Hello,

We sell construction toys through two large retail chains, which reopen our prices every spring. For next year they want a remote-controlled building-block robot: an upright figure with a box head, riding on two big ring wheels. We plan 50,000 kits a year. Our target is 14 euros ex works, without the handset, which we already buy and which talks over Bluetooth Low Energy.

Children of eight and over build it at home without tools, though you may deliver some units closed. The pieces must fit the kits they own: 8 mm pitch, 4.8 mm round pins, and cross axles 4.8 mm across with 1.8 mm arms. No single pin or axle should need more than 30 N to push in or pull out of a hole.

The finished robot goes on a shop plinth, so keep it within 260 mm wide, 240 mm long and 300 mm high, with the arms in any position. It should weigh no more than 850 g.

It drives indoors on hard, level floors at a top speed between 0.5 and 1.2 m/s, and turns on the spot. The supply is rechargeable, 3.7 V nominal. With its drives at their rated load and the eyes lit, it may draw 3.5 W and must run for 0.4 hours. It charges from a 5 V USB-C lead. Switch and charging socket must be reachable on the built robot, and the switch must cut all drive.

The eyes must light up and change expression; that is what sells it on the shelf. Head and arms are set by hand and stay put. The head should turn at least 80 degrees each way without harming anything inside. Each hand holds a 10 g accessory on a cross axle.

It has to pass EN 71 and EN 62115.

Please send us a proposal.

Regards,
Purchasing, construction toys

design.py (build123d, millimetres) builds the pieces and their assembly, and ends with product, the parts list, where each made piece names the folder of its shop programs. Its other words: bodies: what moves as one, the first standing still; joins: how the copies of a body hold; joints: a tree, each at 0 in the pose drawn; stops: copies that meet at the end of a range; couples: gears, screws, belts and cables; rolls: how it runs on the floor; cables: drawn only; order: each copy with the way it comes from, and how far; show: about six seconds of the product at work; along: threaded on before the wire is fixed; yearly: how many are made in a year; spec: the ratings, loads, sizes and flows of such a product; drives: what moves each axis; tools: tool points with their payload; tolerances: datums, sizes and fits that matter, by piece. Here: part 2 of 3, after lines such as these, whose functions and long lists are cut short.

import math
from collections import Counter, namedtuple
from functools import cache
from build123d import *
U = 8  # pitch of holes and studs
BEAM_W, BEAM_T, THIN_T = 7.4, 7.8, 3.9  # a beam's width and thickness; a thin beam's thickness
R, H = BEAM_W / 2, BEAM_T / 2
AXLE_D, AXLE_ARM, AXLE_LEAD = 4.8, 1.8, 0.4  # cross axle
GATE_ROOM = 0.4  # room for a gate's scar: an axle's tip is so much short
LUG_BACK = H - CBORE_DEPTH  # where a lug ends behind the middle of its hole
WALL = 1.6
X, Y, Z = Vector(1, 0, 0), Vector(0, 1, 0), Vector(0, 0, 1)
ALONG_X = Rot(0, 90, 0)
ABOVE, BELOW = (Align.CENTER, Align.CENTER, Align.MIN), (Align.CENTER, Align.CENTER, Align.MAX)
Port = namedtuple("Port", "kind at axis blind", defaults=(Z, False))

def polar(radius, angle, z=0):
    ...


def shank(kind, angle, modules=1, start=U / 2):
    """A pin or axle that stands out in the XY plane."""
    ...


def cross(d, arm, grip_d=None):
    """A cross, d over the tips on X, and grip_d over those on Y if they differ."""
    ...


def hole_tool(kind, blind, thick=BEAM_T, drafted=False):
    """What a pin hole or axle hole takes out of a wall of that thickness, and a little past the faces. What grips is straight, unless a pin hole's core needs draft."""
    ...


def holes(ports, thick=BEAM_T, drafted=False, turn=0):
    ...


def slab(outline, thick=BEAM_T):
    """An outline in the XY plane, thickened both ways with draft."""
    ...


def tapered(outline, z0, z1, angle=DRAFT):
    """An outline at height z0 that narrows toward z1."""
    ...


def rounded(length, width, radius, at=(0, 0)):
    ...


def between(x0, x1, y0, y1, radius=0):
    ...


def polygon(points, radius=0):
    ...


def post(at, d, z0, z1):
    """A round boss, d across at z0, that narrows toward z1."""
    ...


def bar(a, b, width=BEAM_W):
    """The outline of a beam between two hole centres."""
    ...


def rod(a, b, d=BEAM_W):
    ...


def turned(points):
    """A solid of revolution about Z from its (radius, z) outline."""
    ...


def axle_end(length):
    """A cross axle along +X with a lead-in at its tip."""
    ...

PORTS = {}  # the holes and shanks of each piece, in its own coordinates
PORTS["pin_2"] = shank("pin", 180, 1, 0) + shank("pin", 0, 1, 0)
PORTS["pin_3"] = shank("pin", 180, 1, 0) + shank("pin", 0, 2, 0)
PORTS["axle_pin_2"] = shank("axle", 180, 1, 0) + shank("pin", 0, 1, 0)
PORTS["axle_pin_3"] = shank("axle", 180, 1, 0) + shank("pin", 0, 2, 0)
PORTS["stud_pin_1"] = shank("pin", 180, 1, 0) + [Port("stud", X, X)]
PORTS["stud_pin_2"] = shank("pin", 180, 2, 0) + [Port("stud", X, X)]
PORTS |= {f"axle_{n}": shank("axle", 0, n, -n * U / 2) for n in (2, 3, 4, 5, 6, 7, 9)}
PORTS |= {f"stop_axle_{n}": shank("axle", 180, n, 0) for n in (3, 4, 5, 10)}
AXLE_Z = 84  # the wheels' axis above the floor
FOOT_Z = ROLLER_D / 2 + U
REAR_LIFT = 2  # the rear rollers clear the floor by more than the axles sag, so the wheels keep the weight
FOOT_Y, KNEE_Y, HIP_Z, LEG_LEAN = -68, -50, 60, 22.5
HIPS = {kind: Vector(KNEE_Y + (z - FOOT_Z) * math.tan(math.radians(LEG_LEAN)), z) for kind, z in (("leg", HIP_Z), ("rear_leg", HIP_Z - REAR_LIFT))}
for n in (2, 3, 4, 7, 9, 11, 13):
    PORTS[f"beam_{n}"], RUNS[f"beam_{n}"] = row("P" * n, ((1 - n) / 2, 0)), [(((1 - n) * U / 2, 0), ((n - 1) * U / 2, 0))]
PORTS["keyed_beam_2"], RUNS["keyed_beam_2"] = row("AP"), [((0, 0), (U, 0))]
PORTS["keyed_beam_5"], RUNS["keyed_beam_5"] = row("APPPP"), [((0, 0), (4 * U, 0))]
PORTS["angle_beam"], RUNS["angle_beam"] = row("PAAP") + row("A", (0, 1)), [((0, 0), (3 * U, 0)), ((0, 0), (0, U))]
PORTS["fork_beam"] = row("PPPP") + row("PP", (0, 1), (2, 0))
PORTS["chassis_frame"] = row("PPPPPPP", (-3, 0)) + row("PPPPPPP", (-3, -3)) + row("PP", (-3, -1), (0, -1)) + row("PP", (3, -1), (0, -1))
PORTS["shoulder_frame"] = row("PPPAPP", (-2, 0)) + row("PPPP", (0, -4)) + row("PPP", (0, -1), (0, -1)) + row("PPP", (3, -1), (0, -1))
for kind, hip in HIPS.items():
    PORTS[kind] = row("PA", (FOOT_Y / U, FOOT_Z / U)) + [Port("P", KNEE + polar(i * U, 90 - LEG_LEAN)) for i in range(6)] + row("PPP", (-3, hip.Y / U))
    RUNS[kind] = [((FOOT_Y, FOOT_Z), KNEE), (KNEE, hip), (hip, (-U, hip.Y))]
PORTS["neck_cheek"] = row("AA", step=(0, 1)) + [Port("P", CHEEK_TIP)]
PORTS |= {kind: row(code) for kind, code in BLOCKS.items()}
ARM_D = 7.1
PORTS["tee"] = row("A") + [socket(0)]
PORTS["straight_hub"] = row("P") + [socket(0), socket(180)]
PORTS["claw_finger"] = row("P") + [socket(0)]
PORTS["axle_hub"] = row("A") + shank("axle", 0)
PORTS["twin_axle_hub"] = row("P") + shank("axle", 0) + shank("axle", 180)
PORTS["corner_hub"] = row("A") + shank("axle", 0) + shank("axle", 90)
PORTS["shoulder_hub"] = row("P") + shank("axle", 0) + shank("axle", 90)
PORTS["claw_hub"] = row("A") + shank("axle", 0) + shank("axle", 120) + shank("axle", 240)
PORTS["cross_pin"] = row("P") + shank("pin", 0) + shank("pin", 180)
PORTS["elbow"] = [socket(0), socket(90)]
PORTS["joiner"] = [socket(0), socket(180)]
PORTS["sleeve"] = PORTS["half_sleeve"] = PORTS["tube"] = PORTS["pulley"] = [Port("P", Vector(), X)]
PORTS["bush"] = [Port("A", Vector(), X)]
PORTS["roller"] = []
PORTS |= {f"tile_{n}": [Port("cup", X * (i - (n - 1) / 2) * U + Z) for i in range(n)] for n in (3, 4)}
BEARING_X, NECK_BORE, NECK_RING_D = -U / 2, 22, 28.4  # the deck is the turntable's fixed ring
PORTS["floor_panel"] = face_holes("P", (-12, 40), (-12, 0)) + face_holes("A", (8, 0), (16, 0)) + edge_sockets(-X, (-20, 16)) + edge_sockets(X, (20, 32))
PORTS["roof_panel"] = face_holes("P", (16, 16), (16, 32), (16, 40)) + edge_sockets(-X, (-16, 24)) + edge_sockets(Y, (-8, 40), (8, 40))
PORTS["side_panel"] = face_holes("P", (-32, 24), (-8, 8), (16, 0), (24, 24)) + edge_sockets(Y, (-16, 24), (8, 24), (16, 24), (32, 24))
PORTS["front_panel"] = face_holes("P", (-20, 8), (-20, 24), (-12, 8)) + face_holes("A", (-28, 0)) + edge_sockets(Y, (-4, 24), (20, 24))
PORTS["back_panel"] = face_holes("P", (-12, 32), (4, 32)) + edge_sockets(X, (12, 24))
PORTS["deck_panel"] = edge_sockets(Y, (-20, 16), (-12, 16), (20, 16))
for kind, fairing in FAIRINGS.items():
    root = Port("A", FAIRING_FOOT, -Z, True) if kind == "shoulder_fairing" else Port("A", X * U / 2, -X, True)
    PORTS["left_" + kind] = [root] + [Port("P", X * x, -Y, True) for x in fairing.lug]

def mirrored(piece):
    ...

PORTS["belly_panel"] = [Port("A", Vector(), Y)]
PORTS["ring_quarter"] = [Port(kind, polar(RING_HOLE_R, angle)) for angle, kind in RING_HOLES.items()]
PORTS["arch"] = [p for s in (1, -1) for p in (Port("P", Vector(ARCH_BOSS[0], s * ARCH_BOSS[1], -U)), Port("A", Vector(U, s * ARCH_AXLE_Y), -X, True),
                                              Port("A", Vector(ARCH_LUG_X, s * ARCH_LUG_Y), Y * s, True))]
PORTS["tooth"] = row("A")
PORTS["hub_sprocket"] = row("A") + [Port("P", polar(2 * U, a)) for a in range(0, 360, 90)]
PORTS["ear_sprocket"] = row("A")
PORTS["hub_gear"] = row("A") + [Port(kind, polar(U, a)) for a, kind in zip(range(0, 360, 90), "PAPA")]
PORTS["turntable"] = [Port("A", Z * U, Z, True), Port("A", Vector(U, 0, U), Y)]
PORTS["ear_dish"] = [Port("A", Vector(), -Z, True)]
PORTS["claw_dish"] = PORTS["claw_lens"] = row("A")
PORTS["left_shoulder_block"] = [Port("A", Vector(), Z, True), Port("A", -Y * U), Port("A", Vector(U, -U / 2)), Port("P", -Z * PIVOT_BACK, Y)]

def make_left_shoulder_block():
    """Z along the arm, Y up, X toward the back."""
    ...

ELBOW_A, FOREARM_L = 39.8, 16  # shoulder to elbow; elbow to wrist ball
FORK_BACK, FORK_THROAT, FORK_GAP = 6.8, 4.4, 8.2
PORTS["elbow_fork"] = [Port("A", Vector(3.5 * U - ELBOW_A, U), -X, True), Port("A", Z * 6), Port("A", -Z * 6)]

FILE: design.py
@cache
def make_elbow_fork():
    """The elbow's axis is Z; the socket lies behind the two rods."""
    seat, height = PORTS["elbow_fork"][0].at, 2 * U - 0.2
    with BuildPart() as fork:
        add(slab(bar((0, 0), (-FORK_BACK, 0)), height))
        add(slab(bar((0, 0), (-FORK_BACK + 1, U)), height))
        with Locations((-FORK_BACK, 0, 0)):  # the back is a nose, so the rods' heads show beside it
            Box(2 * U, 4 * U, 4 * U, align=(Align.MAX, Align.CENTER, Align.CENTER), mode=Mode.SUBTRACT)
        with BuildSketch(Plane.XZ):
            for s in (1, -1):
                Polygon((-FORK_BACK - 1, s * 0.5), (-FORK_BACK + 3.2, s * (U + 0.5)), (-FORK_BACK - 1, s * (U + 0.5)), align=None)
        extrude(amount=2 * U, both=True, mode=Mode.SUBTRACT)
        add(rod(seat - X * H, (-FORK_THROAT - 0.1, U, 0), ARM_D))
        with BuildSketch(Plane.XZ):
            Polygon((-FORK_THROAT, -FORK_GAP / 2), (U, -FORK_GAP / 2 - 0.14), (U, FORK_GAP / 2 + 0.14), (-FORK_THROAT, FORK_GAP / 2), align=None)
        extrude(amount=2 * U, both=True, mode=Mode.SUBTRACT)
        add([tapered(rounded(3, 3.2, 0.4, (-FORK_BACK + 1.8, 0)), s * U, s * 5.2) for s in (1, -1)], mode=Mode.SUBTRACT)  # a recess in each slope
        add(holes(PORTS["elbow_fork"][:1]), mode=Mode.SUBTRACT)
        add(holes([Port("A", way * (FORK_GAP + U) / 2, way, True) for way in (Z, -Z)]), mode=Mode.SUBTRACT)
    return fork.part


BALL_D, BALL_HOLE_D, BALL_STEM_D, BALL_NECK = 10.2, 2.8, 5, 6.4
SEAT_D, SEAT_ENTRY, SEAT_HOLE_D, CHEEK_GAP = 9.95, 9.65, 5.6, 8  # the ball snaps in through a narrower entry, and the cheeks, drawn as moulded, spring on it with the cupped rims of their holes
FOREARM_W, FOREARM_H, FOREARM_RECESS = 2 * U - 0.2, 8.4, 1.6
FOREARM_HOLE_X, FOREARM_FLOOR = 8.2, 4.3  # each side has an axle socket, so far from the middle
FLEX_SLOT = (7, 5)  # where it begins, and its width: it makes the cheeks long enough to spring
ELBOW_EYE_D, ELBOW_SLIT = 4.72, 1.2  # the eye is slit, so that it springs on its axle
FOREARM_SOCKETS = [Port("A", X * FOREARM_HOLE_X + way * (FOREARM_FLOOR + U / 2), way, True) for way in (Y, -Y)]
PORTS["wrist_ball"] = shank("axle", 0, 1, BALL_NECK)


@cache
def make_forearm():
    """Turns on the elbow's axle with friction, and holds the wrist ball between two cupped cheeks."""
    ends, ball, (slot_x, slot_w) = ((FOREARM_HOLE_X, 0), (FOREARM_L, 0)), X * FOREARM_L, FLEX_SLOT
    with BuildPart() as arm:
        extrude(Plane.XZ * bar(*ends, FOREARM_H), FOREARM_W / 2, both=True)
        add(slab(bar((0, 0), (FOREARM_HOLE_X - 2, 0), BEAM_T)))
        eye = [(0, -U / 2), (ELBOW_EYE_D / 2 + AXLE_LEAD, -U / 2), (ELBOW_EYE_D / 2, -LUG_BACK)]
        add(turned(eye + [(r, -z) for r, z in reversed(eye)]), mode=Mode.SUBTRACT)
        for gap in (between(-U, 0, -ELBOW_SLIT / 2, ELBOW_SLIT / 2), between(slot_x, 4 * U, -slot_w / 2, slot_w / 2, 1.5),
                    between(FOREARM_L - BALL_D / 2 - 0.2, 4 * U, -CHEEK_GAP / 2 - 0.08, CHEEK_GAP / 2 + 0.08, 2)):
            add([tapered(gap, z, 0) for z in (U, -U)], mode=Mode.SUBTRACT)
        with Locations(ball):
            Sphere(SEAT_D / 2, mode=Mode.SUBTRACT)
        add(ALONG_X * turned([(0, FOREARM_L), (SEAT_ENTRY / 2, FOREARM_L), (SEAT_ENTRY / 2 + 0.03, FOREARM_L + 2.8), (BALL_D / 2 + 0.2, FOREARM_L + 4.3), (0, FOREARM_L + 4.3)]), mode=Mode.SUBTRACT)
        for side in (1, -1):
            extrude(Plane.XZ.offset(side * FOREARM_W / 2) * bar(*ends, FOREARM_H - 2.2), FOREARM_RECESS, both=True, mode=Mode.SUBTRACT)
        add([rod(ball - Y * U, ball + Y * U, SEAT_HOLE_D), *holes(FOREARM_SOCKETS)], mode=Mode.SUBTRACT)
    return arm.part


@cache
def make_wrist_ball():
    """Its stem lies along X, and ends in an axle for the fist."""
    with BuildPart() as ball:
        Sphere(BALL_D / 2)
        add(rod((0, 0, 0), (BALL_NECK, 0, 0), BALL_STEM_D))
        add(Pos(BALL_NECK, 0, 0) * axle_end(U - GATE_ROOM))
        add([post((0, 0), BALL_HOLE_D + 0.1, s * BALL_D / 2, 0) for s in (1, -1)], mode=Mode.SUBTRACT)
    return ball.part


FINGER_X, FINGER_R, FINGER_H, FINGER_TOP = 13, 5.6, 3.3, 4
KNUCKLES, CREASE = (-95, -45, 45, 95), 0.45  # the fingers' joints, in degrees from the front; their depth
PALM = [(0.1, -5.6), (FINGER_X, -6.6), (FINGER_X, 4), (9.6, 6.2), (2, 6.2), (0.1, 4.6)]  # seen from the side
PALM_W, PALM_HOLLOW = 12.4, (3.4, 8.8)  # the hollow's floor and width
THUMB = ((3.4, -0.6), (12.2, -2.4), 4.4, 7.4)  # root, tip, thickness, how far it stands out
PORTS["left_fist"] = [Port("A", X * U / 2, -X, True)]


def crease(at, way, z0, z1):
    """An upright V groove in a face that looks that way."""
    at, side = Vector(at), Z.cross(way)
    return tapered(polygon([at - way * CREASE, at + (way - side * 2) * CREASE, at + (way + side * 2) * CREASE]), z0, z1, 0)


@cache
def make_left_fist():
    """X from the wrist, the thumb on -Y. Four fingers close round an upright axle socket."""
    floor, hollow_w = PALM_HOLLOW
    root, tip, thumb_t, thumb_out = THUMB
    bottom = FINGER_TOP - 4 * FINGER_H
    with BuildPart() as fingers:
        knuckles = [(r, bottom + k * FINGER_H + z) for k in range(4) for r, z in ((FINGER_R - 0.7, 0), (FINGER_R, 0.7), (FINGER_R, FINGER_H - 0.7))]
        add(turned([(0, bottom), *knuckles, (FINGER_R - 0.7, FINGER_TOP), (0, FINGER_TOP)]))
        add([crease(polar(FINGER_R, angle), polar(1, angle), bottom, FINGER_TOP) for angle in KNUCKLES], mode=Mode.SUBTRACT)
    with BuildPart() as fist:
        extrude(Plane.XZ * polygon(PALM, 0.8), PALM_W / 2, dir=Y, taper=6)
        mirror(about=Plane.XZ)
        extrude(Plane.XZ * bar(root, tip, thumb_t + 1.6), thumb_out, dir=-Y, taper=9)
        add(crease(((root[0] + tip[0]) / 2, -thumb_out), -Y, bottom, FINGER_TOP), mode=Mode.SUBTRACT)
        add(tapered(rounded(2 * U, hollow_w, 1.4, (U + 2, 0)), U, floor, 2), mode=Mode.SUBTRACT)
        add(Pos(FINGER_X, 0, 0) * fingers.part)
        add(Pos(FINGER_X, 0, FINGER_TOP - 2 * FINGER_H) * hole_tool("A", False, 4 * FINGER_H), mode=Mode.SUBTRACT)
        add(holes(PORTS["left_fist"]), mode=Mode.SUBTRACT)
    return fist.part


@cache
def make_right_shoulder_block():
    return mirrored(make_left_shoulder_block())


@cache
def make_right_fist():
    return mirrored(make_left_fist())


# ---------------------------------------------------------------- the eye: Z toward the front from its back face
EYE_W, EYE_R, EYE_DEPTH, EYE_WINDOW = 4 * U - 0.2, 9, 18, (25, 6.2)
DISPLAY_L, DISPLAY_W, DISPLAY_H, DOT_PITCH, DOT_D, DOT_DEPTH = 17.8, 12.7, 6.3, 2.54, 2.2, 1.5  # 0.7 inch LED dot matrix, 7 x 5
DISPLAY_PINS, DISPLAY_PIN_D, DISPLAY_HOLE_D = [((i - 2.5) * DOT_PITCH, s * 1.5 * DOT_PITCH) for s in (-1, 1) for i in range(6)], 0.5, 0.8  # DIP-12
EYE_PATTERN = [" ##### ", "#######", "###  ##", "###  ##", " ##### "]  # one of its faces: any of the 35 dots can be lit
DOTS = {((i - 3) * DOT_PITCH, (2 - j) * DOT_PITCH): mark == "#" for j, line in enumerate(EYE_PATTERN) for i, mark in enumerate(line)}
MASK_BACK, MASK_FACE, EYE_CEILING = 16, 17, 14.6
EYE_BOARD_W, EYE_BOARD_R, EYE_BOARD_T = 27.4, 7, 1.2
EYE_BOARD_Z = MASK_FACE - DISPLAY_H - EYE_BOARD_T
EYE_SCREWS, EYE_SEAT, EYE_SEAM = [(-6, 10.2), (8.6, -9.7)], 5.9, 0.2  # they fit one way only; the seam stays open, so that they always clamp the board
EYE_LEAD, LEAD_D, GRIP_HOLE_D = (0, -U - 0.5), 1.8, 4
SCREW_D, SCREW_L, SCREW_HEAD_D, SCREW_HEAD_H, PILOT_D, CLEAR_D = 2.2, 9.5, 4.2, 1.8, 1.7, 2.5  # TAPPING 2.2x9.5
WELL_D, WELL_BORE, SCREW_BOSS_D = 7, 4.8, 5
PORTS["eye_back"] = [Port("A", Z * (U / 2 - 0.1), -Z, True)]


def eye_outline(inset):
    return rounded(EYE_W - 2 * inset, EYE_W - 2 * inset, EYE_R - inset)


def eye_room():
    return tapered(eye_outline(WALL), WALL - 0.1, EYE_CEILING)


@cache
def make_eye_shell():
    width, radius = EYE_WINDOW
    with BuildPart() as shell:
        add(tapered(eye_outline(0), WALL + EYE_SEAM, EYE_DEPTH))
        fillet(shell.edges().group_by(Axis.Z)[-1], 0.9)
        add(eye_room(), mode=Mode.SUBTRACT)
        add([post(at, SCREW_BOSS_D, EYE_CEILING, EYE_BOARD_Z + EYE_BOARD_T) for at in EYE_SCREWS])
        add(tapered(rounded(width + 0.3, width + 0.3, radius + 0.15), EYE_DEPTH + 0.1, MASK_BACK, 3), mode=Mode.SUBTRACT)
        add(tapered(rounded(DISPLAY_L + 1, DISPLAY_W + 1, 0.5), EYE_CEILING - 0.1, MASK_BACK + 0.1, 10), mode=Mode.SUBTRACT)
        add([post(at, PILOT_D + 0.1, EYE_BOARD_Z, MASK_BACK + 0.1) for at in EYE_SCREWS], mode=Mode.SUBTRACT)
    return shell.part


@cache
def make_eye_back():
    """Its two screws clamp the board against the shell"""
    with BuildPart() as back:
        add(tapered(eye_outline(0), WALL, 0))
        add(tapered(eye_outline(WALL + 0.1), WALL, 2 * WALL, 3))
        add(tapered(eye_outline(WALL + 1.3), 2 * WALL + 0.1, WALL, 3), mode=Mode.SUBTRACT)
        add(turned([(0, WALL), (R, WALL), (R - 0.08, U - 0.4), (R - 1.1, U + 1), (0, U + 1)]))
        add([post(at, d, WALL, top) for at in EYE_SCREWS for d, top in ((WELL_D, EYE_SEAT + WALL), (SCREW_BOSS_D, EYE_BOARD_Z))])
        add([post(at, WELL_BORE, -0.1, EYE_SEAT) for at in EYE_SCREWS] + [rod((*at, 0), (*at, 2 * U), CLEAR_D) for at in EYE_SCREWS], mode=Mode.SUBTRACT)
        add([*holes(PORTS["eye_back"]), rod((*EYE_LEAD, -1), (*EYE_LEAD, 2 * WALL), GRIP_HOLE_D)], mode=Mode.SUBTRACT)
    return back.part


@cache
def make_eye_mask():
    """The black screen round the display, flush with its face."""
    width, radius = EYE_WINDOW
    with BuildPart() as mask:
        add(tapered(rounded(width - 0.1, width - 0.1, radius - 0.05), MASK_BACK, MASK_FACE, 3))
        add(tapered(rounded(DISPLAY_L + 0.5, DISPLAY_W + 0.5, 0.3), MASK_BACK - 0.1, MASK_FACE + 0.1, 3), mode=Mode.SUBTRACT)
    return mask.part


@cache
def make_eye_board():
    with BuildPart() as board:
        with BuildSketch():
            RectangleRounded(EYE_BOARD_W, EYE_BOARD_W, EYE_BOARD_R)
            for places, d in ((EYE_SCREWS, CLEAR_D), (DISPLAY_PINS, DISPLAY_HOLE_D)):
                with Locations(*places):
                    Circle(d / 2, mode=Mode.SUBTRACT)
        extrude(amount=EYE_BOARD_T)
    return board.part


# ---------------------------------------------------------------- the drive box
# Each half is drawn with Z along the wheel axis from the middle outward, and Y up. The right half is the left one turned about the upright.
# It has three closed rooms: gears and motors below, the cell above them, and the board on top under a cap, so that all is plugged in before the cap goes on.
MODULE, PINION_TEETH, WHEEL_TEETH, SHIFT, BACKLASH = 0.5, 12, 40, 0.3, 0.1
STAGE = WHEEL_TEETH / PINION_TEETH
CENTRES = MODULE * (PINION_TEETH + WHEEL_TEETH) / 2
A_ANGLE, B_ANGLE, M_ANGLE = 135, 56, 127
PIN_A = polar(CENTRES, A_ANGLE)
PIN_B, MOTOR_AT = PIN_A + polar(CENTRES, B_ANGLE), PIN_A + polar(CENTRES, M_ANGLE)
WHEEL_W, PINION_W, LEVEL, FLOAT = 2.4, 3.4, 3, 0.2  # face widths; step from stage to stage; end float
PLATE_Z, FIRST_Z = 6.4, 8.6  # the motor's face; the first wheel
OUTPUT_Z = FIRST_Z + 3 * LEVEL
OUTPUT_W = 5.2  # the last stage bears a wheel that is stopped dead, 0.45 N m
OUTPUT_STEM_D, OUTPUT_JOURNAL_D, RUNNING = 3.9, 2.8, 0.2
WEB_IN, WEB_OUT, WEB_SUNK = 4.6, 7.9, 0.6  # a wheel's web, between these radii, is sunk for its gate
GEAR_PIN_D, GEAR_PIN_L, GEAR_PIN_Z, GEAR_BOSS_D = 2, 20, 6.8, 4.4  # ISO 2338
BOX_HALF, BOX_BOTTOM, BOX_RIM, BOX_TOP = 3.5 * U - 0.1, -14, 47.5, 57.6
GEAR_CEILING, PARTITION, BAY_FLOOR = 33.5, 1, 44.8  # a partition is so thick at the seam
BOX_SOCKETS = [(x * s, y) for x, y in ((24, -8), (24, 16), (8, 40)) for s in (1, -1)]
PLATE_SCREWS, BOX_SCREWS = [(-10.6, 30.2), (-12.6, -4.6)], [(20, -2), (23.2, 35)]  # each half screws down through the other at +X
WELL_FLOOR, SPIGOT_D, SPIGOT_H = 2, 4.4, 0.8
CAP_SCREW, CAP_SEAT = (22.6, 8), 55.2  # the cap's screws: across and along the robot, and the height of their heads
BOARD_L, BOARD_W, BOARD_NOTCH, BOARD_R, BOARD_T, BOARD_Y = 51.6, 36, 26, 1, 1.6, 47.8  # a square, notched at both sides to that width for the plugs
PEG, PEG_D, PEG_H, PEG_HOLE_D = (23, 16.2), 2, 3.2, 2.2  # four pegs locate the board and the cap
USB_X, SWITCH_X, EYE_SOCKET_X, LAMP_XS, MOTOR_SOCKET_Y, CELL_SOCKET_Y = -2, 9.4, 20.2, (-13.5, -10.5), 0, 8.6  # on the main board
# Notches in the cap's back wall, each filled by its part: place, width, and height over the board. USB-C socket, switch knob, JST PH sockets, lamps.
CAP_NOTCHES = [(USB_X, 9.4, 3.6), (SWITCH_X, 4.6, 3.8)] + [(s * EYE_SOCKET_X, 8.4, 5.9) for s in (1, -1)] + [(x, 1.2, 1.4) for x in LAMP_XS]
CAP_DRAFT = 3  # where steel shuts on steel in the notches
USB_RECESS = (12.8, 5.1, 0.6)  # width, height, depth: for a USB-C plug, 12.35 x 6.5
MOTOR_D, MOTOR_FLATS, MOTOR_L, MOTOR_CAP, MOTOR_TABS, MOTOR_TAB_PITCH = 20.1, 15.1, 25, 5, 3, 3.2  # size 130
MOTOR_SHAFT_D, MOTOR_SHAFT_L, MOTOR_BOSS_D, MOTOR_BOSS_H, MOTOR_PLAY = 2, 9, 6.1, 1.6, 0.3
CRADLE_L, CRADLE_W = 7, 9
CELL_L, CELL_W, CELL_T, TAPE_T = 35, 25, 6.5, 1.2  # pouch cell 652535; the foam on its faces takes up its swelling
CELL_PLAY, CELL_ROOM = 0.6, 9
CELL_Y = GEAR_CEILING + PARTITION + CELL_ROOM / 2
MOTOR_NOTCH, CELL_SLOT = (-16.2, 3, 5), (1.6, 22)  # the leads' ways up to the board, open at the seam: place, width, length; width, length
GUARD_FOOT = 29.8  # a rib comes down so far between the gears and the other motor's leads
PORTS["box_shell"] = [Port("A", Vector(x, y, BOX_HALF - H), Z, True) for x, y in BOX_SOCKETS]
PORTS["output_gear"] = [Port("A", Z * (BOX_HALF - H), Z, True)]


@cache
def involute(teeth, shift):
    """A spur gear's outline, pressure angle 20 degrees, with fully rounded roots and a tooth on +X."""
    pitch_r, pressure = MODULE * teeth / 2, math.radians(20)
    base_r, tip_r = pitch_r * math.cos(pressure), pitch_r + MODULE * (1 + shift)
    foot_r, root_r = (pitch_r - MODULE * (depth - shift) for depth in (1, 1.35))
    thickness = MODULE * (math.pi / 2 + 2 * shift * math.tan(pressure)) - BACKLASH / 2

    def half(r):
        angle = math.acos(min(1, base_r / r))
        return math.degrees(thickness / 2 / pitch_r + math.tan(pressure) - pressure - math.tan(angle) + angle)

    radii = (foot_r, (max(foot_r, base_r) + tip_r) / 2, tip_r)
    with BuildSketch() as outline:
        with BuildLine():
            for k in range(teeth):
                a, step = k * 360 / teeth, 360 / teeth
                rising, falling = ([polar(r, a + s * half(r)) for r in radii] for s in (-1, 1))
                if foot_r < base_r:  # below the base circle the flank is radial
                    for flank, s in ((rising, -1), (falling, 1)):
                        Line(flank[0], polar(base_r, a + s * half(base_r)))
                        ThreePointArc(polar(base_r, a + s * half(base_r)), *flank[1:])
                else:
                    ThreePointArc(*rising)
                    ThreePointArc(*falling)
                Line(rising[-1], falling[-1])
                ThreePointArc(falling[0], polar(root_r, a + step / 2), polar(foot_r, a + step - half(foot_r)))
        make_face()
    return outline.sketch


@cache
def make_motor_pinion():
    with BuildPart() as pinion:
        extrude(involute(PINION_TEETH, SHIFT), LEVEL, dir=Z)
        Cylinder(MOTOR_SHAFT_D / 2 - 0.02, U, mode=Mode.SUBTRACT)
    return pinion.part


def compound_gear(pinion_w):
    with BuildPart() as gear:
        extrude(involute(WHEEL_TEETH, -SHIFT), WHEEL_W, dir=Z)
        extrude(involute(PINION_TEETH, SHIFT), WHEEL_W + pinion_w, dir=Z)
        add(turned([(WEB_IN, 0), (WEB_IN + 0.2, WEB_SUNK), (WEB_OUT - 0.2, WEB_SUNK), (WEB_OUT, 0)]), mode=Mode.SUBTRACT)
        Cylinder(GEAR_PIN_D / 2 + RUNNING / 4, 3 * U, mode=Mode.SUBTRACT)
    return gear.part


@cache
def make_compound_gear():
    return compound_gear(PINION_W)


@cache
def make_wide_compound_gear():
    return compound_gear(LEVEL - WHEEL_W + OUTPUT_W)


@cache
def make_output_gear():
    """Its hub takes a kit axle and runs in the shell; its stem runs in the gear plate."""
    shoulder, face, end = PLATE_Z + WALL + FLOAT, OUTPUT_Z + OUTPUT_W, BOX_HALF - FLOAT
    with BuildPart() as gear:
        extrude(Pos(0, 0, OUTPUT_Z) * involute(WHEEL_TEETH, -SHIFT), OUTPUT_W, dir=Z)
        add(turned([(0, PLATE_Z), (OUTPUT_JOURNAL_D / 2 - 0.3, PLATE_Z), (OUTPUT_JOURNAL_D / 2, PLATE_Z + 0.3), (OUTPUT_JOURNAL_D / 2 + 0.02, shoulder), (OUTPUT_STEM_D / 2 - 0.1, shoulder),
                    (OUTPUT_STEM_D / 2, OUTPUT_Z), (R, OUTPUT_Z), (R, face), (R - 0.05, end - 0.3), (R - 0.35, end), (0, end)]))
        add(turned([(WEB_IN, face), (WEB_IN + 0.1, OUTPUT_Z + WALL), (WEB_OUT - 0.3, OUTPUT_Z + WALL), (WEB_OUT - 0.2, face)]), mode=Mode.SUBTRACT)
        add(holes(PORTS["output_gear"]), mode=Mode.SUBTRACT)
    return gear.part


def stood(shape):
    """Turns what is drawn in the robot's own directions, Z up, into a half's."""
    return Plane((0, 0, 0), x_dir=Z, z_dir=Y) * shape


def box_rooms():
    """For the gears and motors; for the cell; and the coring on each side of it."""
    inside, floor, rail = BOX_HALF - WALL, GEAR_CEILING + PARTITION, CELL_W / 2 + CELL_PLAY
    outlines = [between(-inside, inside, BOX_BOTTOM + WALL, GEAR_CEILING, 1), between(-rail, rail, floor, floor + CELL_ROOM, 0.6)]
    outlines += [between(s * (rail + PARTITION), s * inside, floor, floor + CELL_ROOM, 0.6) for s in (1, -1)]
    return [tapered(outline, -0.1, inside) for outline in outlines]


def lead_ways():
    (x, width, length), (slot_w, slot_l) = MOTOR_NOTCH, CELL_SLOT
    return [tapered(rounded(width, BOX_RIM - GEAR_CEILING + 1, 0, (x, (BOX_RIM + GEAR_CEILING - 1) / 2)), -0.1, length),
            tapered(rounded(slot_w + 0.4, BOX_RIM - CELL_Y, 0, (0, (BOX_RIM + CELL_Y) / 2)), -0.1, slot_l)]


def board_bay():
    inside = BOX_HALF - WALL
    return stood(tapered(rounded(2 * inside, 2 * inside - 0.4, 1), BOX_RIM + 0.1, BAY_FLOOR))


@cache
def make_box_shell():
    roof, under_roof = BOX_HALF - WALL + 0.5, BOX_HALF - U - 1
    over_a, over_b = OUTPUT_Z + OUTPUT_W + FLOAT, FIRST_Z + LEVEL + WHEEL_W + PINION_W + FLOAT
    cup, motor_end = Vector(-MOTOR_AT.X, MOTOR_AT.Y), MOTOR_L - PLATE_Z + MOTOR_PLAY  # takes the other motor's rear bearing
    guard_x, pegs = CELL_W / 2 + CELL_PLAY, [(PEG[0], s * PEG[1]) for s in (1, -1)]
    with BuildPart() as room:
        add(box_rooms())
        bosses = [post((x, y), BEAM_W + 0.4, roof, CELL_L / 2 + CELL_PLAY if y > GEAR_CEILING else under_roof) for x, y in BOX_SOCKETS]  # the top two stop the cell
        bosses += [post((0, 0), BEAM_W + 3.2, roof, over_a), post(PIN_A, GEAR_BOSS_D, roof, over_a), post(PIN_B, GEAR_BOSS_D + 0.2, roof, over_b)]
        bosses += [post(at, GEAR_BOSS_D + 0.5, roof, PLATE_Z + WALL) for at in PLATE_SCREWS] + [post(cup, MOTOR_BOSS_D + 2.8, roof, motor_end)]
        bosses += [post((s * x, y), WELL_D + 0.6, roof, -0.2) for x, y in BOX_SCREWS for s in (1, -1)]
        bosses += [tapered(rounded(3.4, GEAR_BOSS_D, 0, (PLATE_SCREWS[0][0], GEAR_CEILING - 1)), roof, PLATE_Z + WALL + 0.2)]  # ties the upper pillar to the ceiling
        bosses += [tapered(between(guard_x - 0.3, guard_x + PARTITION + 0.3, GUARD_FOOT - 0.3, GEAR_CEILING + 0.5), roof, -0.2)]
        for boss in bosses:
            add(boss, mode=Mode.SUBTRACT)
    with BuildPart() as shell:
        add(tapered(between(-BOX_HALF, BOX_HALF, BOX_BOTTOM, BOX_TOP, 3.2), 0, BOX_HALF))
        chamfer(shell.edges().group_by(Axis.Z)[-1], 0.4)
        split(bisect_by=Plane((0, BOX_RIM, 0), z_dir=-Y))
        add([room.part, board_bay(), *lead_ways()], mode=Mode.SUBTRACT)
        add([post((-x, y), SPIGOT_D, 0, -SPIGOT_H) for x, y in BOX_SCREWS])
        add([stood(post(at, d, BAY_FLOOR, top)) for at in pegs for d, top in ((GEAR_BOSS_D - 0.4, BOARD_Y), (PEG_D + 0.06, BOARD_Y + PEG_H))])
        add(stood(post(CAP_SCREW, SCREW_BOSS_D, BAY_FLOOR, CAP_SEAT - WALL - 0.1)))
        cuts = holes(PORTS["box_shell"]) + [post((0, 0), BEAM_W + RUNNING + 0.1, over_a - 0.1, BOX_HALF + 0.1), post(cup, MOTOR_BOSS_D + 0.3, motor_end - 0.1, BOX_HALF - WALL)]
        cuts += [rod(at + Z * U, at + Z * (GEAR_PIN_Z + GEAR_PIN_L), GEAR_PIN_D - 0.03) for at in (PIN_A, PIN_B)]
        cuts += [post(at, PILOT_D + 0.1, PLATE_Z, PLATE_Z + SCREW_L + 0.8) for at in PLATE_SCREWS] + [stood(post(CAP_SCREW, PILOT_D + 0.1, CAP_SEAT, BAY_FLOOR))]
        for x, y in BOX_SCREWS:
            cuts += [post((x, y), WELL_BORE + 0.5, BOX_HALF + 0.1, WELL_FLOOR + SPIGOT_H), rod((x, y, -1), (x, y, U), CLEAR_D), post((x, y), SPIGOT_D + 0.15, -0.1, SPIGOT_H + 0.1)]
            cuts += [post((-x, y), WELL_BORE + 0.5, BOX_HALF + 0.1, SCREW_L), post((-x, y), PILOT_D + 0.1, -SPIGOT_H - 0.1, SCREW_L - 1.2)]
        add(cuts, mode=Mode.SUBTRACT)
    return shell.part


CAP_SCREWS = [(s * CAP_SCREW[0], s * CAP_SCREW[1]) for s in (1, -1)]
PEGS = [(sx * PEG[0], sy * PEG[1]) for sx in (1, -1) for sy in (1, -1)]


def cap_room():
    return tapered(rounded(2 * (BOX_HALF - WALL), 2 * (BOX_HALF - WALL), 1), BOX_RIM - 0.1, BOX_TOP - WALL, CAP_DRAFT)


def cap_outside():
    return tapered(rounded(2 * BOX_HALF, 2 * BOX_HALF, WALL), BOX_RIM, BOX_TOP, CAP_DRAFT)


def cap_notches():
    (recess_w, recess_h, recess_depth), top = USB_RECESS, BOARD_Y + BOARD_T
    return [tapered(rounded(width + 0.1, 2 * WALL, 0, (x, BOX_HALF - WALL / 2)), BOX_RIM - 0.1, top + height) for x, width, height in CAP_NOTCHES] + \
           [tapered(rounded(recess_w + 0.1, 2 * recess_depth, 0, (USB_X, BOX_HALF)), BOX_RIM - 0.1, top + recess_h)]


@cache
def make_box_cap():
    """Drawn in the robot's own directions, with heights from the wheels' axis. It holds the board down on its pegs."""
    ceiling, board_top = BOX_TOP - WALL, BOARD_Y + BOARD_T
    with BuildPart() as cap:
        add(cap_outside())
        chamfer(cap.edges().group_by(Axis.Z)[-1], 0.4)
        add([cap_room(), *cap_notches()], mode=Mode.SUBTRACT)
        add([post(at, GEAR_BOSS_D, ceiling, board_top + 0.05) for at in PEGS] + [post(at, WELL_D + 0.6, ceiling, CAP_SEAT - WALL) for at in CAP_SCREWS])
        add([post(at, PEG_D + 0.15, board_top, ceiling) for at in PEGS], mode=Mode.SUBTRACT)
        for x, y in CAP_SCREWS:
            add([post((x, y), WELL_BORE + 0.1, BOX_TOP + 0.1, CAP_SEAT), rod((x, y, board_top), (x, y, BOX_TOP), CLEAR_D)], mode=Mode.SUBTRACT)
    return cap.part


PLATE_PLAN = [(-15.4, -7.4), (-9, -7.4), (4, -3), (4, 22), (-7, 32.8), (-13.4, 32.8), (-14.4, 28), (-25.9, 26), (-25.9, 12), (-15.4, 4)]


@cache
def make_gear_plate():
    """Shuts in the inner ends of the gear pins, and carries the motor in a cradle."""
    top = PLATE_Z + WALL
    with BuildPart() as plate:
        add(tapered(polygon(PLATE_PLAN, 1.5), PLATE_Z, top))
        add([post(PIN_A, GEAR_BOSS_D, top, FIRST_Z - FLOAT), post(PIN_B, GEAR_BOSS_D, top, FIRST_Z + LEVEL - FLOAT)])
        for s in (1, -1):
            add(tapered(rounded(1.3, CRADLE_W, 0.3, (MOTOR_AT.X + s * (MOTOR_FLATS / 2 + 0.68), MOTOR_AT.Y)), PLATE_Z, PLATE_Z - CRADLE_L))
        bores = [((0, 0), OUTPUT_JOURNAL_D + RUNNING), (MOTOR_AT, MOTOR_BOSS_D + 0.1)] + [(at, CLEAR_D) for at in PLATE_SCREWS]
        add([rod(Vector(at) + Z * (PLATE_Z - 0.1), Vector(at) + Z * 2 * U, d) for at, d in bores], mode=Mode.SUBTRACT)
        add([post(at, GEAR_BOSS_D - 0.6, PLATE_Z, PLATE_Z - 1) for at in (PIN_A, PIN_B)])
        add([rod(at + Z * (GEAR_PIN_Z - FLOAT), at + Z * 2 * U, GEAR_PIN_D + 0.06) for at in (PIN_A, PIN_B)], mode=Mode.SUBTRACT)
    return plate.part


@cache
def make_main_board():
    with BuildPart() as board:
        with BuildSketch() as outline:
            Rectangle(BOARD_L, BOARD_L)
            with Locations([(s * BOARD_L / 2, 0) for s in (1, -1)]):
                Rectangle(BOARD_L - BOARD_W, BOARD_NOTCH, mode=Mode.SUBTRACT)
            fillet(outline.vertices(), BOARD_R)
            with Locations(*PEGS):
                Circle(PEG_HOLE_D / 2, mode=Mode.SUBTRACT)
        extrude(amount=BOARD_T)
    return board.part


# ---------------------------------------------------------------- bought parts
def motor_section(width):
    with BuildSketch() as outline:
        Circle(width / 2)
        Rectangle(width + 1, MOTOR_FLATS + width - MOTOR_D, mode=Mode.INTERSECT)
    return outline.sketch


@cache
def make_motor():
    with BuildPart() as motor:
        extrude(motor_section(MOTOR_D), MOTOR_L - MOTOR_CAP, dir=-Z)
        fillet(motor.faces().sort_by(Axis.Z)[-1].edges(), 0.9)
        extrude(motor_section(MOTOR_D - 1), MOTOR_L, dir=-Z)  # plastic end cap
        add([rod((0, 0, 0), (0, 0, MOTOR_BOSS_H), MOTOR_BOSS_D), rod((0, 0, -MOTOR_L), (0, 0, -MOTOR_L - MOTOR_TABS / 2), MOTOR_BOSS_D)])
        Cylinder(MOTOR_SHAFT_D / 2 + 0.02, 2 * MOTOR_BOSS_H + 2, mode=Mode.SUBTRACT)
        with Locations([(MOTOR_D / 3, s * MOTOR_TAB_PITCH / 2, -MOTOR_L) for s in (1, -1)]):  # terminals
            Box(2, 0.4, MOTOR_TABS, align=BELOW)
    return motor.part

@cache
def make_motor_shaft():
    with BuildPart() as shaft:
        add(rod((0, 0, -MOTOR_BOSS_H - 0.9), (0, 0, MOTOR_SHAFT_L), MOTOR_SHAFT_D))
        chamfer(shaft.edges().group_by(Axis.Z)[-1], 0.2)
    return shaft.part


@cache
def make_gear_pin():
    with BuildPart() as pin:
        Cylinder(GEAR_PIN_D / 2, GEAR_PIN_L, align=ABOVE)
        chamfer(pin.edges().filter_by(GeomType.CIRCLE), 0.2)
    return pin.part


@cache
def make_screw():
    with BuildPart() as screw:
        add(turned([(0, -SCREW_L), (0.2, -SCREW_L), (SCREW_D / 2, -SCREW_L + 1.8), (SCREW_D / 2, 0), (SCREW_HEAD_D / 2, 0), (SCREW_HEAD_D / 2, 1), (1.4, SCREW_HEAD_H), (0, SCREW_HEAD_H)]))
        extrude(Pos(0, 0, 0.8) * cross(2.2, 0.5), SCREW_HEAD_H, dir=Z, mode=Mode.SUBTRACT)
    return screw.part


@cache
def make_cell():
    """Its protection board and thermistor lie within this outline"""
    with BuildPart() as cell:
        Box(CELL_L, CELL_W, CELL_T, align=ABOVE)
        fillet(cell.edges().filter_by(Axis.X), 1.5)
    return cell.part


@cache
def make_foam_tape():
    with BuildPart() as tape:
        Box(CELL_L - 5, CELL_W - 5, TAPE_T, align=ABOVE)
    return tape.part


@cache
def make_display_dots():
    """The display's cast resin, drawn only at the dots that are lit"""
    with BuildPart() as dots:
        with Locations((0, 0, DISPLAY_H - DOT_DEPTH)):
            Box(DISPLAY_L - 0.4, DISPLAY_W - 0.4, DOT_DEPTH, align=BELOW)
            with Locations([at for at, lit in DOTS.items() if lit]):
                Cylinder(DOT_D / 2, DOT_DEPTH, align=ABOVE)
    return dots.part


@cache
def make_display():
    """The reflector, with a cell for each dot, and the pins, cut short after soldering."""
    with BuildPart() as display:
        Box(DISPLAY_L, DISPLAY_W, DISPLAY_H, align=ABOVE)
        add(make_display_dots(), mode=Mode.SUBTRACT)
        with Locations([(*at, DISPLAY_H) for at, lit in DOTS.items() if not lit]):
            Cylinder(DOT_D / 2, 0.1, align=BELOW, mode=Mode.SUBTRACT)
        with Locations(*DISPLAY_PINS):
            Cylinder(DISPLAY_PIN_D / 2, EYE_BOARD_T + 0.8, align=BELOW)
    return display.part


@cache
def make_cord_grip():
    """Moulded on the eye's lead; its flange lies inside the eye."""
    bore, neck = LEAD_D / 2, GRIP_HOLE_D / 2
    with BuildPart() as grip:
        add(turned([(bore, -2), (neck - 0.4, -2), (neck + 0.35, 0), (neck, 0), (neck, WALL), (neck + 1.2, WALL), (neck + 1.2, 2 * WALL), (bore, 2 * WALL)]))
    return grip.part


# ---------------------------------------------------------------- how a piece is set in its place
HANDED = ("long_fairing", "short_fairing", "shoulder_fairing", "shoulder_block", "fist")  # a mirror image takes the twin
for kind in HANDED:
    PORTS["right_" + kind] = [Port(p.kind, Vector(p.at.X, -p.at.Y, p.at.Z), Vector(p.axis.X, -p.axis.Y, p.axis.Z), p.blind) for p in PORTS["left_" + kind]]
ONE_SIDED = ("panel", "tile", "arch", "tooth", "sprocket", "dish", "lens", "eye", "ball")  # keep their show face in a mirror image; other pieces turn over

Copy = namedtuple("Copy", "name colour kind place body")
COPIES, PLACES = [], {}
TRAVEL, LONG_TRAVEL = 40, 80


class Bench:
    """A group that is being built: its steps, the body that it moves with, and the frame, perhaps a mirrored one, in which places are given."""

    def __init__(self, body, steps, origin=Vector(), axes=(X, Y, Z)):
        self.body, self.steps, self.origin, self.axes = body, steps, origin, axes
        self.hand = round(axes[0].cross(axes[1]).dot(axes[2]))

    def way(self, v):
        return sum((axis * k for axis, k in zip(self.axes, Vector(v))), Vector())

    def point(self, v):
        return self.origin + self.way(v)

    def at(self, origin, x=X, z=Z):
        return Bench(self.body, self.steps, self.point(origin), (self.way(x), self.way(z.cross(x)), self.way(z)))

    def both(self, axis):
        """This frame and its mirror image along that axis."""
        return self, Bench(self.body, self.steps, self.origin, tuple(a * (1 - 2 * k) for a, k in zip(self.axes, axis)))

    def on(self, body):
        return Bench(body, self.steps, self.origin, self.axes)

    def step(self, name, way, travel=TRAVEL):
        self.steps.append({"put": [name], "from": listed(self.way(way)), "travel": travel})

    def group(self, name, way, body=None, travel=TRAVEL):
        """Pieces that are put together aside, and then come from that way."""
        GROUPS[name] += 1
        name, steps = f"{name} {GROUPS[name]}", []
        self.steps.append({"group": name, "steps": steps})
        self.step("@" + name, way, travel)
        return Bench(body or self.body, steps, self.origin, self.axes)

    def put(self, colour, kind, at, up, along, way=None):
        """One copy, with its Z up and its X along. It comes from way, or else from up."""
        z = self.way(up)
        if kind in HANDED:
            kind = ("left_" if self.hand > 0 else "right_") + kind
        elif self.hand < 0 and not any(word in kind for word in ONE_SIDED):
            z = -z
        piece = f"{colour} {kind.replace('_', ' ')}".strip().capitalize()
        place = Location(Plane(self.point(at), x_dir=self.way(along), z_dir=z))
        PLACES.setdefault(piece, []).append(place)
        COPIES.append(Copy(f"{piece}-{len(PLACES[piece])}", colour, kind, place, self.body))
        self.step(COPIES[-1].name, up if way is None else way)
        return COPIES[-1].name

    def push(self, colour, kind, at, along, way=None, up=None):
        """A pin, an axle or a round piece, with its X along. It comes from way, or else from along."""
        return self.put(colour, kind, at, up or (Y if abs(along.Z) > 0.9 else Z), along, along if way is None else way)

    def fairing(self, colour, kind, root, along, face, wide, way):
        """A fairing whose blade looks toward face and widens toward wide: that decides its hand."""
        frame = self.at(root, along, face)
        return frame.both(Y)[face.cross(along).dot(wide) < 0].put(colour, kind, (0, 0, 0), Z, X, (way.dot(along), way.dot(wide), way.dot(face)))


def listed(v):
    return [round(k, 4) + 0.0 for k in v]


GROUPS, ORDER = Counter(), []
JOINTS, STOPS, COUPLES, DRIVES, EXTRA_JOINS, WHEELS, TOOLS = [], [], [], [], [], [], []
robot = Bench("torso", ORDER)


def hinge(name, on, at, axis, **more):
    JOINTS.append({"name": name, "type": "hinge", "on": on, "moves": name, "at": listed(at), "axis": listed(axis), **more})


def hand_of(bench):
    return "left" if bench.way(X).X > 0 else "right"


# ---------------------------------------------------------------- 1. the drive box, closed at the factory
MOTOR_RPM, MOTOR_RATED, MOTOR_PEAK, GEAR_EFFICIENCY = 13000, 0.0007, 0.0017, 0.9 ** 4  # without load; N m at 0.4 A, and at the bridge's limit of 0.8 A
RATIO = STAGE ** 4


def meshed(turn, toward):
    """How a pinion stands, to mesh with a wheel that is turned so; toward: the way from the wheel to the pinion."""
    return toward + 180 + 180 / PINION_TEETH - (turn - toward) * STAGE


def build_box_half(half, hand):
    wheel = f"{hand} wheel"
    shell = half.put("black", "box_shell", (0, 0, 0), Z, X)
    for at in (PIN_A, PIN_B):
        EXTRA_JOINS.append([half.put("", "gear_pin", at + Z * GEAR_PIN_Z, Z, X, -Z), shell, "press"])
    hinge(wheel, "torso", half.point(Z * BOX_HALF), X)
    driven, joint, turn = half.on(wheel).put("white", "output_gear", (0, 0, 0), Z, X, -Z), wheel, 0
    for level, at, toward in ((2, PIN_A, A_ANGLE), (1, PIN_B, B_ANGLE), (0, PIN_A, B_ANGLE + 180)):
        name, turn = f"{hand} gear {level + 1}", meshed(turn, toward)
        gear = half.on(name).put("white", "wide_compound_gear" if level == 2 else "compound_gear", at + Z * (FIRST_Z + level * LEVEL), Z, polar(1, turn), -Z)
        hinge(name, "torso", half.point(at + Z * (FIRST_Z + level * LEVEL + WHEEL_W)), X)
        COUPLES.append({"follows": name, "drive": joint, "ratio": -STAGE, "between": [gear, driven]})
        driven, joint = gear, name
    rotor, carrier = f"{hand} motor", half.group("motor on its plate", -Z)
    carrier.put("white", "gear_plate", (0, 0, 0), Z, X)
    unit = carrier.group("motor", -Z)
    motor, shaft = unit.put("", "motor", MOTOR_AT + Z * PLATE_Z, Z, Y), unit.on(rotor).put("", "motor_shaft", MOTOR_AT + Z * PLATE_Z, Z, Y)
    unit.steps[:] = [{"put": [motor, shaft]}]  # bought as one
    pinion = carrier.on(rotor).put("white", "motor_pinion", MOTOR_AT + Z * (FIRST_Z - 0.1), Z, polar(1, meshed(turn, M_ANGLE)))
    EXTRA_JOINS.append([pinion, shaft, "press"])
    hinge(rotor, "torso", half.point(MOTOR_AT + Z * PLATE_Z), X)
    COUPLES.append({"follows": rotor, "drive": joint, "ratio": -STAGE, "between": [pinion, driven]})
    DRIVES.append({"joint": wheel, "by": [motor, shaft], "rated": round(MOTOR_RATED * RATIO * GEAR_EFFICIENCY, 3),
                   "peak": round(MOTOR_PEAK * RATIO * GEAR_EFFICIENCY, 3), "speed": round(6 * MOTOR_RPM / RATIO)})
    for x, y in PLATE_SCREWS:
        half.put("", "screw", (x, y, PLATE_Z), -Z, X)


def build_drive_box(box):
    """The leads are laid in their notches and hang out of the top while the halves are closed; they are plugged into the board from above, and the cap comes last."""
    box = box.at((0, 0, AXLE_Z))
    left, right = box.at((0, 0, 0), Y, X), box.at((0, 0, 0), -Y, -X)
    build_box_half(right, "right")
    padded = box.group("padded cell", X).at((0, 0, CELL_Y))  # its leads go first, along their slot
    cell = padded.put("", "cell", (0, 0, -CELL_T / 2), Z, X)
    for way in (Z, -Z):
        EXTRA_JOINS.append([padded.put("", "foam_tape", way * CELL_T / 2, way, X), cell, "glue"])  # the tape's own adhesive
    build_box_half(left.group("box half", Z), "left")
    for half in (left, right):
        for x, y in BOX_SCREWS:
            half.put("", "screw", (x, y, WELL_FLOOR + SPIGOT_H), Z, X)
    box.put("", "main_board", (0, 0, BOARD_Y), Z, X)
    box.put("black", "box_cap", (0, 0, 0), Z, X)
    for x, y in CAP_SCREWS:
        box.put("", "screw", (x, y, CAP_SEAT), Z, X)


# ---------------------------------------------------------------- 2. chassis and outriggers
SIDE_X, LEG_X, ROLLER_X = 4 * U, 3 * U, 10 * U
REAR_SHIFT = U  # the rear legs are pinned one hole further out


def ends(bench):
    """The frames of the front and the rear outrigger: in both, -Y points away from the robot."""
    front, rear = bench.both(Y)
    return front, rear.at((0, -REAR_SHIFT, REAR_LIFT))


def build_chassis(side):
    for x, y in BOX_SOCKETS:
        side.push("blue", "axle_pin_2", (SIDE_X - U / 2, x, AXLE_Z + y), X)
    side.on(f"{hand_of(side)} wheel").push("grey", "axle_9", (7 * U, 0, AXLE_Z), -X, X)  # its gate lies outward
    chassis = side.group("chassis side", X, travel=LONG_TRAVEL)
    chassis.put("black", "chassis_frame", (SIDE_X, 0, AXLE_Z), X, Y)
    for end in chassis.both(Y):
        for y in (-3 * U, -2 * U):
            end.push("black", "pin_2", (SIDE_X - U / 2, y, HIP_Z), -X)
    for end, leg in zip(ends(chassis), HIPS):
        end.put("dark", leg, (LEG_X, 0, 0), X, Y, -X)
        end.push("blue", "axle_3", (LEG_X, FOOT_Y + U, FOOT_Z), X)
        end.put("dark", "tee", (LEG_X - U, FOOT_Y + U, FOOT_Z), -X, -Y)
        end.put("black", "tee", (LEG_X + U, FOOT_Y + U, FOOT_Z), X, -Y)
        end.push("black", "axle_pin_2", (LEG_X - U, FOOT_Y - U / 2, FOOT_Z), -Y)


def build_outrigger(end, name):
    """Three cross beams, and under their ends a rod with two rollers."""
    foot = end.group("outrigger", -Y).at((0, FOOT_Y - U, FOOT_Z))
    foot.put("dark", "beam_9", (0, 0, 0), Y, X)
    for side in foot.both(X):
        for x in (3 * U, 4 * U):
            side.push("black", "pin_3" if name == "front" else "pin_2", (x, -U / 2, 0), -Y)
        side.put("dark", "beam_7", (6 * U, -U, 0), -Y, X)
        side.push("black", "pin_2", (9 * U, -1.5 * U, 0), -Y)
        if name == "front":
            wing = side.group("wing", -Y)
            wing.fairing("grey", "long_fairing", (7.5 * U, -2 * U, 0), -X, Z, -Y, Z)
            wing.push("red", "axle_2", (7.5 * U, -2 * U, 0), X)
            wing.put("grey", "keyed_beam_2", (8 * U, -2 * U, 0), X, -Y)
    rod_ = foot.group("roller rod", -Y).at((0, -2 * U, -U))
    rod_.push("black", "axle_3", (0, 0, 0), X)
    rod_.push("black", "sleeve", (0, 0, 0), X)
    for side in rod_.both(X):
        side.push("black", "joiner", (2 * U, 0, 0), X)
        side.push("red", "axle_2", (3.5 * U, 0, 0), X)
        side.push("black", "joiner", (5 * U, 0, 0), X)
        stub, roller = side.group("stub axle", X), f"{name} {hand_of(side)} roller"
        stub.push("grey" if name == "front" else "yellow", "stop_axle_5", (ROLLER_X + U / 2 + 0.2, 0, 0), X)
        tread = stub.on(roller).push("black", "roller", (ROLLER_X + 0.1, 0, 0), -X)
        if name == "front":  # the robot leans on these
            WHEELS.append([roller, tread])
        stub.put("dark", "cross_block", (9 * U, 0, U), Y, -Z, -X)
        stub.push("black" if name == "front" else "grey", "tube", (7.5 * U, 0, 0), -X)
        hinge(roller, "torso", side.point((ROLLER_X, 0, 0)), X)


# ---------------------------------------------------------------- 3. the torso
FRONT_Y, CHEST_Y, RIM_Z, DECK_Z, SHOULDER_Y = -4 * U, -6 * U, 180, 172, U
POST_HUBS = (116, 140)
NECK_RANGE = 90
BELLY_Y, BELLY_Z, PULLEY_Z, BREAST_Z = -5 * U, 92, 108, 164


def build_torso_side(bench):
    side = bench.group("torso side", X)
    side.put("orange", "side_panel", (SIDE_X, 0, 132), X, Z)
    corner = side.group("corner post", -Y).at((SIDE_X, FRONT_Y, 0))
    corner.push("black", "stop_axle_10", (0, 0, 96), -Z)
    corner.push("orange", "tube", (0, 0, 104), Z)
    for z in POST_HUBS:
        corner.put("orange", "corner_hub", (0, 0, z), Z, Y)
        corner.push("orange", "tube", (0, 0, z + 1.5 * U), Z)
    corner.push("orange", "tube", (0, 0, 168), Z)
    for y, z in ((0, 148), (3 * U, 156)):
        side.push("black", "pin_2", (SIDE_X - U / 2, y, z), -X)
    side.put("orange", "shoulder_frame", (SIDE_X - U, 0, RIM_Z), X, Y, -X)
    pivot = side.group("shoulder pivot", X)
    pivot.put("orange", "shoulder_hub", (SIDE_X, SHOULDER_Y, RIM_Z), Z, -X)
    pin = pivot.push("blue", "axle_pin_3", (SIDE_X, SHOULDER_Y, RIM_Z - U / 2), Z, -Z)
    pivot.push("black", "bush", (SIDE_X, SHOULDER_Y, RIM_Z - U), -Z)
    return pin


def build_deck(deck):
    """Lies between the shoulder frames. It is sold with the turntable snapped in."""
    ring = deck.put("black", "deck_panel", (0, -BEARING_X, DECK_Z), Z, Y)
    table = deck.on("neck").put("dark", "turntable", (0, 0, RIM_Z), Z, -Y)
    hinge("neck", "torso", (0, 0, DECK_Z), Z, range=[-NECK_RANGE, NECK_RANGE], holds_by=[table, ring])
    STOPS.extend({"joint": "neck", "at": s * NECK_RANGE, "between": [table, ring]} for s in (1, -1))
    build_neck(deck.on("neck").at((0, 0, RIM_Z + U)))
    for side in deck.both(X):
        for y in (-2 * U, -U):
            side.push("blue", "axle_pin_3", (2.5 * U, y, DECK_Z), X)
        side.put("orange", "tie_block", (3 * U, -5 * U, DECK_Z), X, Y)
        side.put("orange", "beam_3", (SIDE_X, -2 * U, DECK_Z), X, Y)
        side.push("blue", "pin_2", (3 * U, -3 * U, DECK_Z + U / 2), Z)
        side.put("orange", "beam_2", (2.5 * U, -3 * U, RIM_Z), Z, X)
        side.push("blue", "axle_pin_2", (2.5 * U, 3 * U, DECK_Z), X)


def build_neck(neck):
    """Two cheeks and an upright axle tie a block to the turntable's lug. The head is pushed on the two upright axles."""
    neck.push("red", "axle_2", (0, -U, 0), X)
    neck.push("black", "axle_4", (0, 0, 1.5 * U), Z)
    neck.put("grey", "head_block", (0, U, U), Z, -Y)
    neck.push("red", "axle_2", (0, -U, U), X)
    for way in (X, -X):
        neck.put("grey", "neck_cheek", way * 0.75 * U - Y * U, X, Y, way)
    neck.push("black", "axle_3", (0, U, 2 * U), Z)
    for y in (0, U):
        neck.push("grey", "half_sleeve", (0, y, 1.75 * U), Z)


def build_back(bench):
    """It goes on after the eyes are plugged in, and ends above the drive box's cap, whose switch and sockets stay in the open"""
    for side in bench.both(X):
        for z in (148, 164):
            side.push("blue", "axle_pin_2", (SIDE_X, 3.5 * U, z), Y)
    bench.put("orange", "back_panel", (0, 4 * U, 160), Y, Z)
    for side in bench.both(X):
        side.push("blue", "axle_pin_2", (3 * U, 4 * U, RIM_Z - U / 2), Z)
    bench.put("orange", "beam_7", (0, 4 * U, RIM_Z), Z, X)


def build_rim(rim):
    rim = rim.at((0, FRONT_Y, RIM_Z))
    rim.push("black", "axle_7", (0, 0, 0), X)
    rim.push("orange", "tube", (U / 2, 0, 0), X, up=Z)
    for x, way in ((-U, -X), (-2 * U, -X), (2 * U, X)):
        rim.push("orange", "sleeve", (x, 0, 0), way)
    for side in rim.both(X):
        side.put("orange", "elbow", (SIDE_X, 0, 0), Z, Y, X)
        side.push("red", "axle_2", (SIDE_X, 1.5 * U, 0), Y)
        side.push("orange", "joiner", (SIDE_X, 3 * U, 0), Y)


def build_chest(chest):
    chest = chest.at((0, CHEST_Y, 0))
    chest.put("orange", "beam_9", (0, 0, DECK_Z), Z, X)
    for side in chest.both(X):
        side.push("orange", "stud_pin_1", (U, 0, DECK_Z + U / 2), Z)
        side.push("black", "pin_2", (4 * U, 0, DECK_Z - U / 2), -Z)
        side.push("blue", "axle_pin_2", (3 * U, 0, DECK_Z + U / 2), -Z, Z)
        side.put("orange", "axle_hub", (3 * U, 0, RIM_Z), Z, X)
    chest.put("orange", "tile_3", (0, 0, DECK_Z + U / 2), Z, X)
    breast = chest.group("breast plate", -Z)
    breast.put("white", "keyed_beam_5", (0, 0, BREAST_Z), X, -Z)
    breast.push("grey", "axle_5", (0, 0, BREAST_Z), X)
    for side in breast.both(X):
        wing = side.group("breast wing", X)
        wing.put("orange", "tee", (U, 0, BREAST_Z), X, -Z)
        wing.push("red", "axle_2", (U, 0, BREAST_Z - 1.5 * U), -Z)
        wing.fairing("orange", "long_fairing", (U, 0, BREAST_Z - 1.5 * U), -Z, -Y, X, -Z)
        if side.hand > 0:
            wing.push("blue", "pin_3", (U / 2, 0, BREAST_Z - 5 * U), -X)
            wing.push("orange", "sleeve", (0, 0, BREAST_Z - 5 * U), -X)
        side.fairing("orange", "short_fairing", (1.5 * U, 0, BREAST_Z), X, -Y, -Z, X)
    for side in chest.both(X):
        flank = side.group("flank", X)
        flank.put("orange", "angle_beam", (SIDE_X, U, RIM_Z), -X, -Z)
        flank.push("grey", "axle_2", (SIDE_X - U / 2, U, BREAST_Z), X)
        flank.put("black", "tee", (3 * U, U, BREAST_Z), -X, -Z)
        flank.push("red", "axle_2", (3 * U, U, BREAST_Z - 1.5 * U), -Z)
        flank.fairing("orange", "long_fairing", (3 * U, U, BREAST_Z - 1.5 * U), -Z, -Y, X, -Z)


def build_belly(bench):
    for side in bench.both(X):
        side.push("blue", "axle_pin_2", (U, FRONT_Y - U / 2, PULLEY_Z), Y, -Y)
    reel = bench.group("pulley", -Y).at((0, CHEST_Y, PULLEY_Z))
    reel.push("grey", "axle_3", (0, 0, 0), X)
    reel.push("blue", "pulley", (0, 0, 0), X)
    for side in reel.both(X):
        side.put("orange", "tee", (U, 0, 0), X, Y)
    belly = bench.group("belly", -Y).at((0, BELLY_Y, BELLY_Z))
    belly.put("dark", "axle_hub", (0, 0, 0), X, Y)
    belly.push("black", "axle_6", (0, 0, 0), X)
    for side in belly.both(X):
        side.push("grey", "half_sleeve", (0.75 * U, 0, 0), X)
        side.put("light", "belly_panel", (1.5 * U, 0, 0), -Y, -Z, X)
        side.put("grey", "tee", (3.5 * U, 0, 0), Z, -X, X)
        side.push("red", "axle_2", (3.5 * U, 0, -U / 2), Z)
        side.fairing("grey", "short_fairing", (3.5 * U, 0, -U / 2), -Z, X, -Y, -Z)


# ---------------------------------------------------------------- 4. the head; heights count from its floor's middle
HEAD_Z, HEAD_X, FACE_Y, NAPE_Y, VISOR_Y = 208, 6 * U, -20, 20, -36
EYE_X, EYE_Z, EAR_Y, EAR_Z, ROOF_Z, RAIL_Z = 3 * U, 3 * U, 12, 4 * U, 5 * U, 6 * U


def layer(n):
    return n * U


def seam(n):
    """The height of the joint above layer n."""
    return (n + 0.5) * U


def build_head_floor(head):
    head.put("light", "floor_panel", (0, -U, 0), -Z, Y)
    rail = head.group("lower rail", Y)
    rail.put("light", "straight_hub", (0, NAPE_Y, 0), Z, X)
    for side in rail.both(X):
        side.push("black", "axle_5", (3 * U, NAPE_Y, 0), X)
        side.push("light", "tube", (2.5 * U, NAPE_Y, 0), X)
        side.put("light", "axle_hub", (4 * U, NAPE_Y, 0), X, -Y)
        side.put("light", "elbow", (HEAD_X, NAPE_Y, 0), Z, -X, X)
        side.push("black", "axle_4", (HEAD_X, 0, 0), -Y)
        side.push("light", "tube", (HEAD_X, 0, 0), -Y, up=X)
        side.put("light", "straight_hub", (HEAD_X, FACE_Y, 0), Z, Y, -Y)


def build_head_walls(head):
    for y in (FACE_Y, NAPE_Y):
        head.push("blue", "pin_3", (0, y, seam(0)), Z)
    for side in head.both(X):
        for x in (5 * U, HEAD_X):
            side.push("blue", "pin_3", (x, FACE_Y, seam(0)), Z)
    head.put("grey", "beam_11", (0, FACE_Y, layer(1)), Z, X)
    head.put("grey", "beam_3", (0, FACE_Y, layer(2)), Z, X)  # the eyes' leads pass on either side of it
    head.put("light", "beam_11", (0, NAPE_Y, layer(1)), Z, X)
    for side in head.both(X):
        side.put("light", "beam_7", (HEAD_X, -4, layer(1)), Z, Y)
        for x in (5 * U, HEAD_X):
            side.push("black", "pin_2", (x, NAPE_Y, seam(1)), Z)
    head.put("light", "beam_11", (0, NAPE_Y, layer(2)), Z, X)
    for side in head.both(X):
        side.push("grey", "sleeve", (5 * U, FACE_Y, layer(2)), Z)
        side.put("light", "beam_7", (HEAD_X, -4, layer(2)), Z, Y)
        for x, y in ((U, FACE_Y), (4 * U, NAPE_Y), (HEAD_X, -4), (HEAD_X, EAR_Y - U)):
            side.push("blue", "pin_3", (x, y, seam(2)), Z)
        side.put("light", "beam_7", (HEAD_X, -4, layer(3)), Z, Y)
        side.push("blue", "pin_3", (HEAD_X, FACE_Y, seam(3)), Z)
        side.push("black", "pin_2", (HEAD_X, EAR_Y + U, seam(3)), Z)
        side.put("light", "window_block", (HEAD_X, FACE_Y - U, layer(4)), X, Y, Z)
        side.push("light", "sleeve", (HEAD_X, -4, layer(4)), Z)
        side.put("light", "socket_block", (HEAD_X, EAR_Y - U, layer(4)), Z, Y)
        side.put("light", "beam_3", (HEAD_X, FACE_Y, layer(5)), Z, Y)
    head.put("grey", "beam_3", (0, FACE_Y, layer(3)), Z, X)
    brow = head.group("eye wall", Z)
    brow.put("grey", "beam_11", (0, FACE_Y, layer(4)), Z, X)
    for side in brow.both(X):
        for x in (EYE_X - U, EYE_X + U, 5 * U):
            side.push("black", "pin_2", (x, FACE_Y, seam(3)), -Z)
        side.put("grey", "socket_block", (EYE_X - U, FACE_Y, EYE_Z), -Z, X)
        side.push("grey", "sleeve", (5 * U, FACE_Y, EYE_Z), -Z)
    for n in (3, 4):
        head.put("light", "beam_11", (0, NAPE_Y, layer(n)), Z, X)
    for side in head.both(X):
        side.push("black", "pin_2", (5 * U, NAPE_Y, seam(4)), Z)
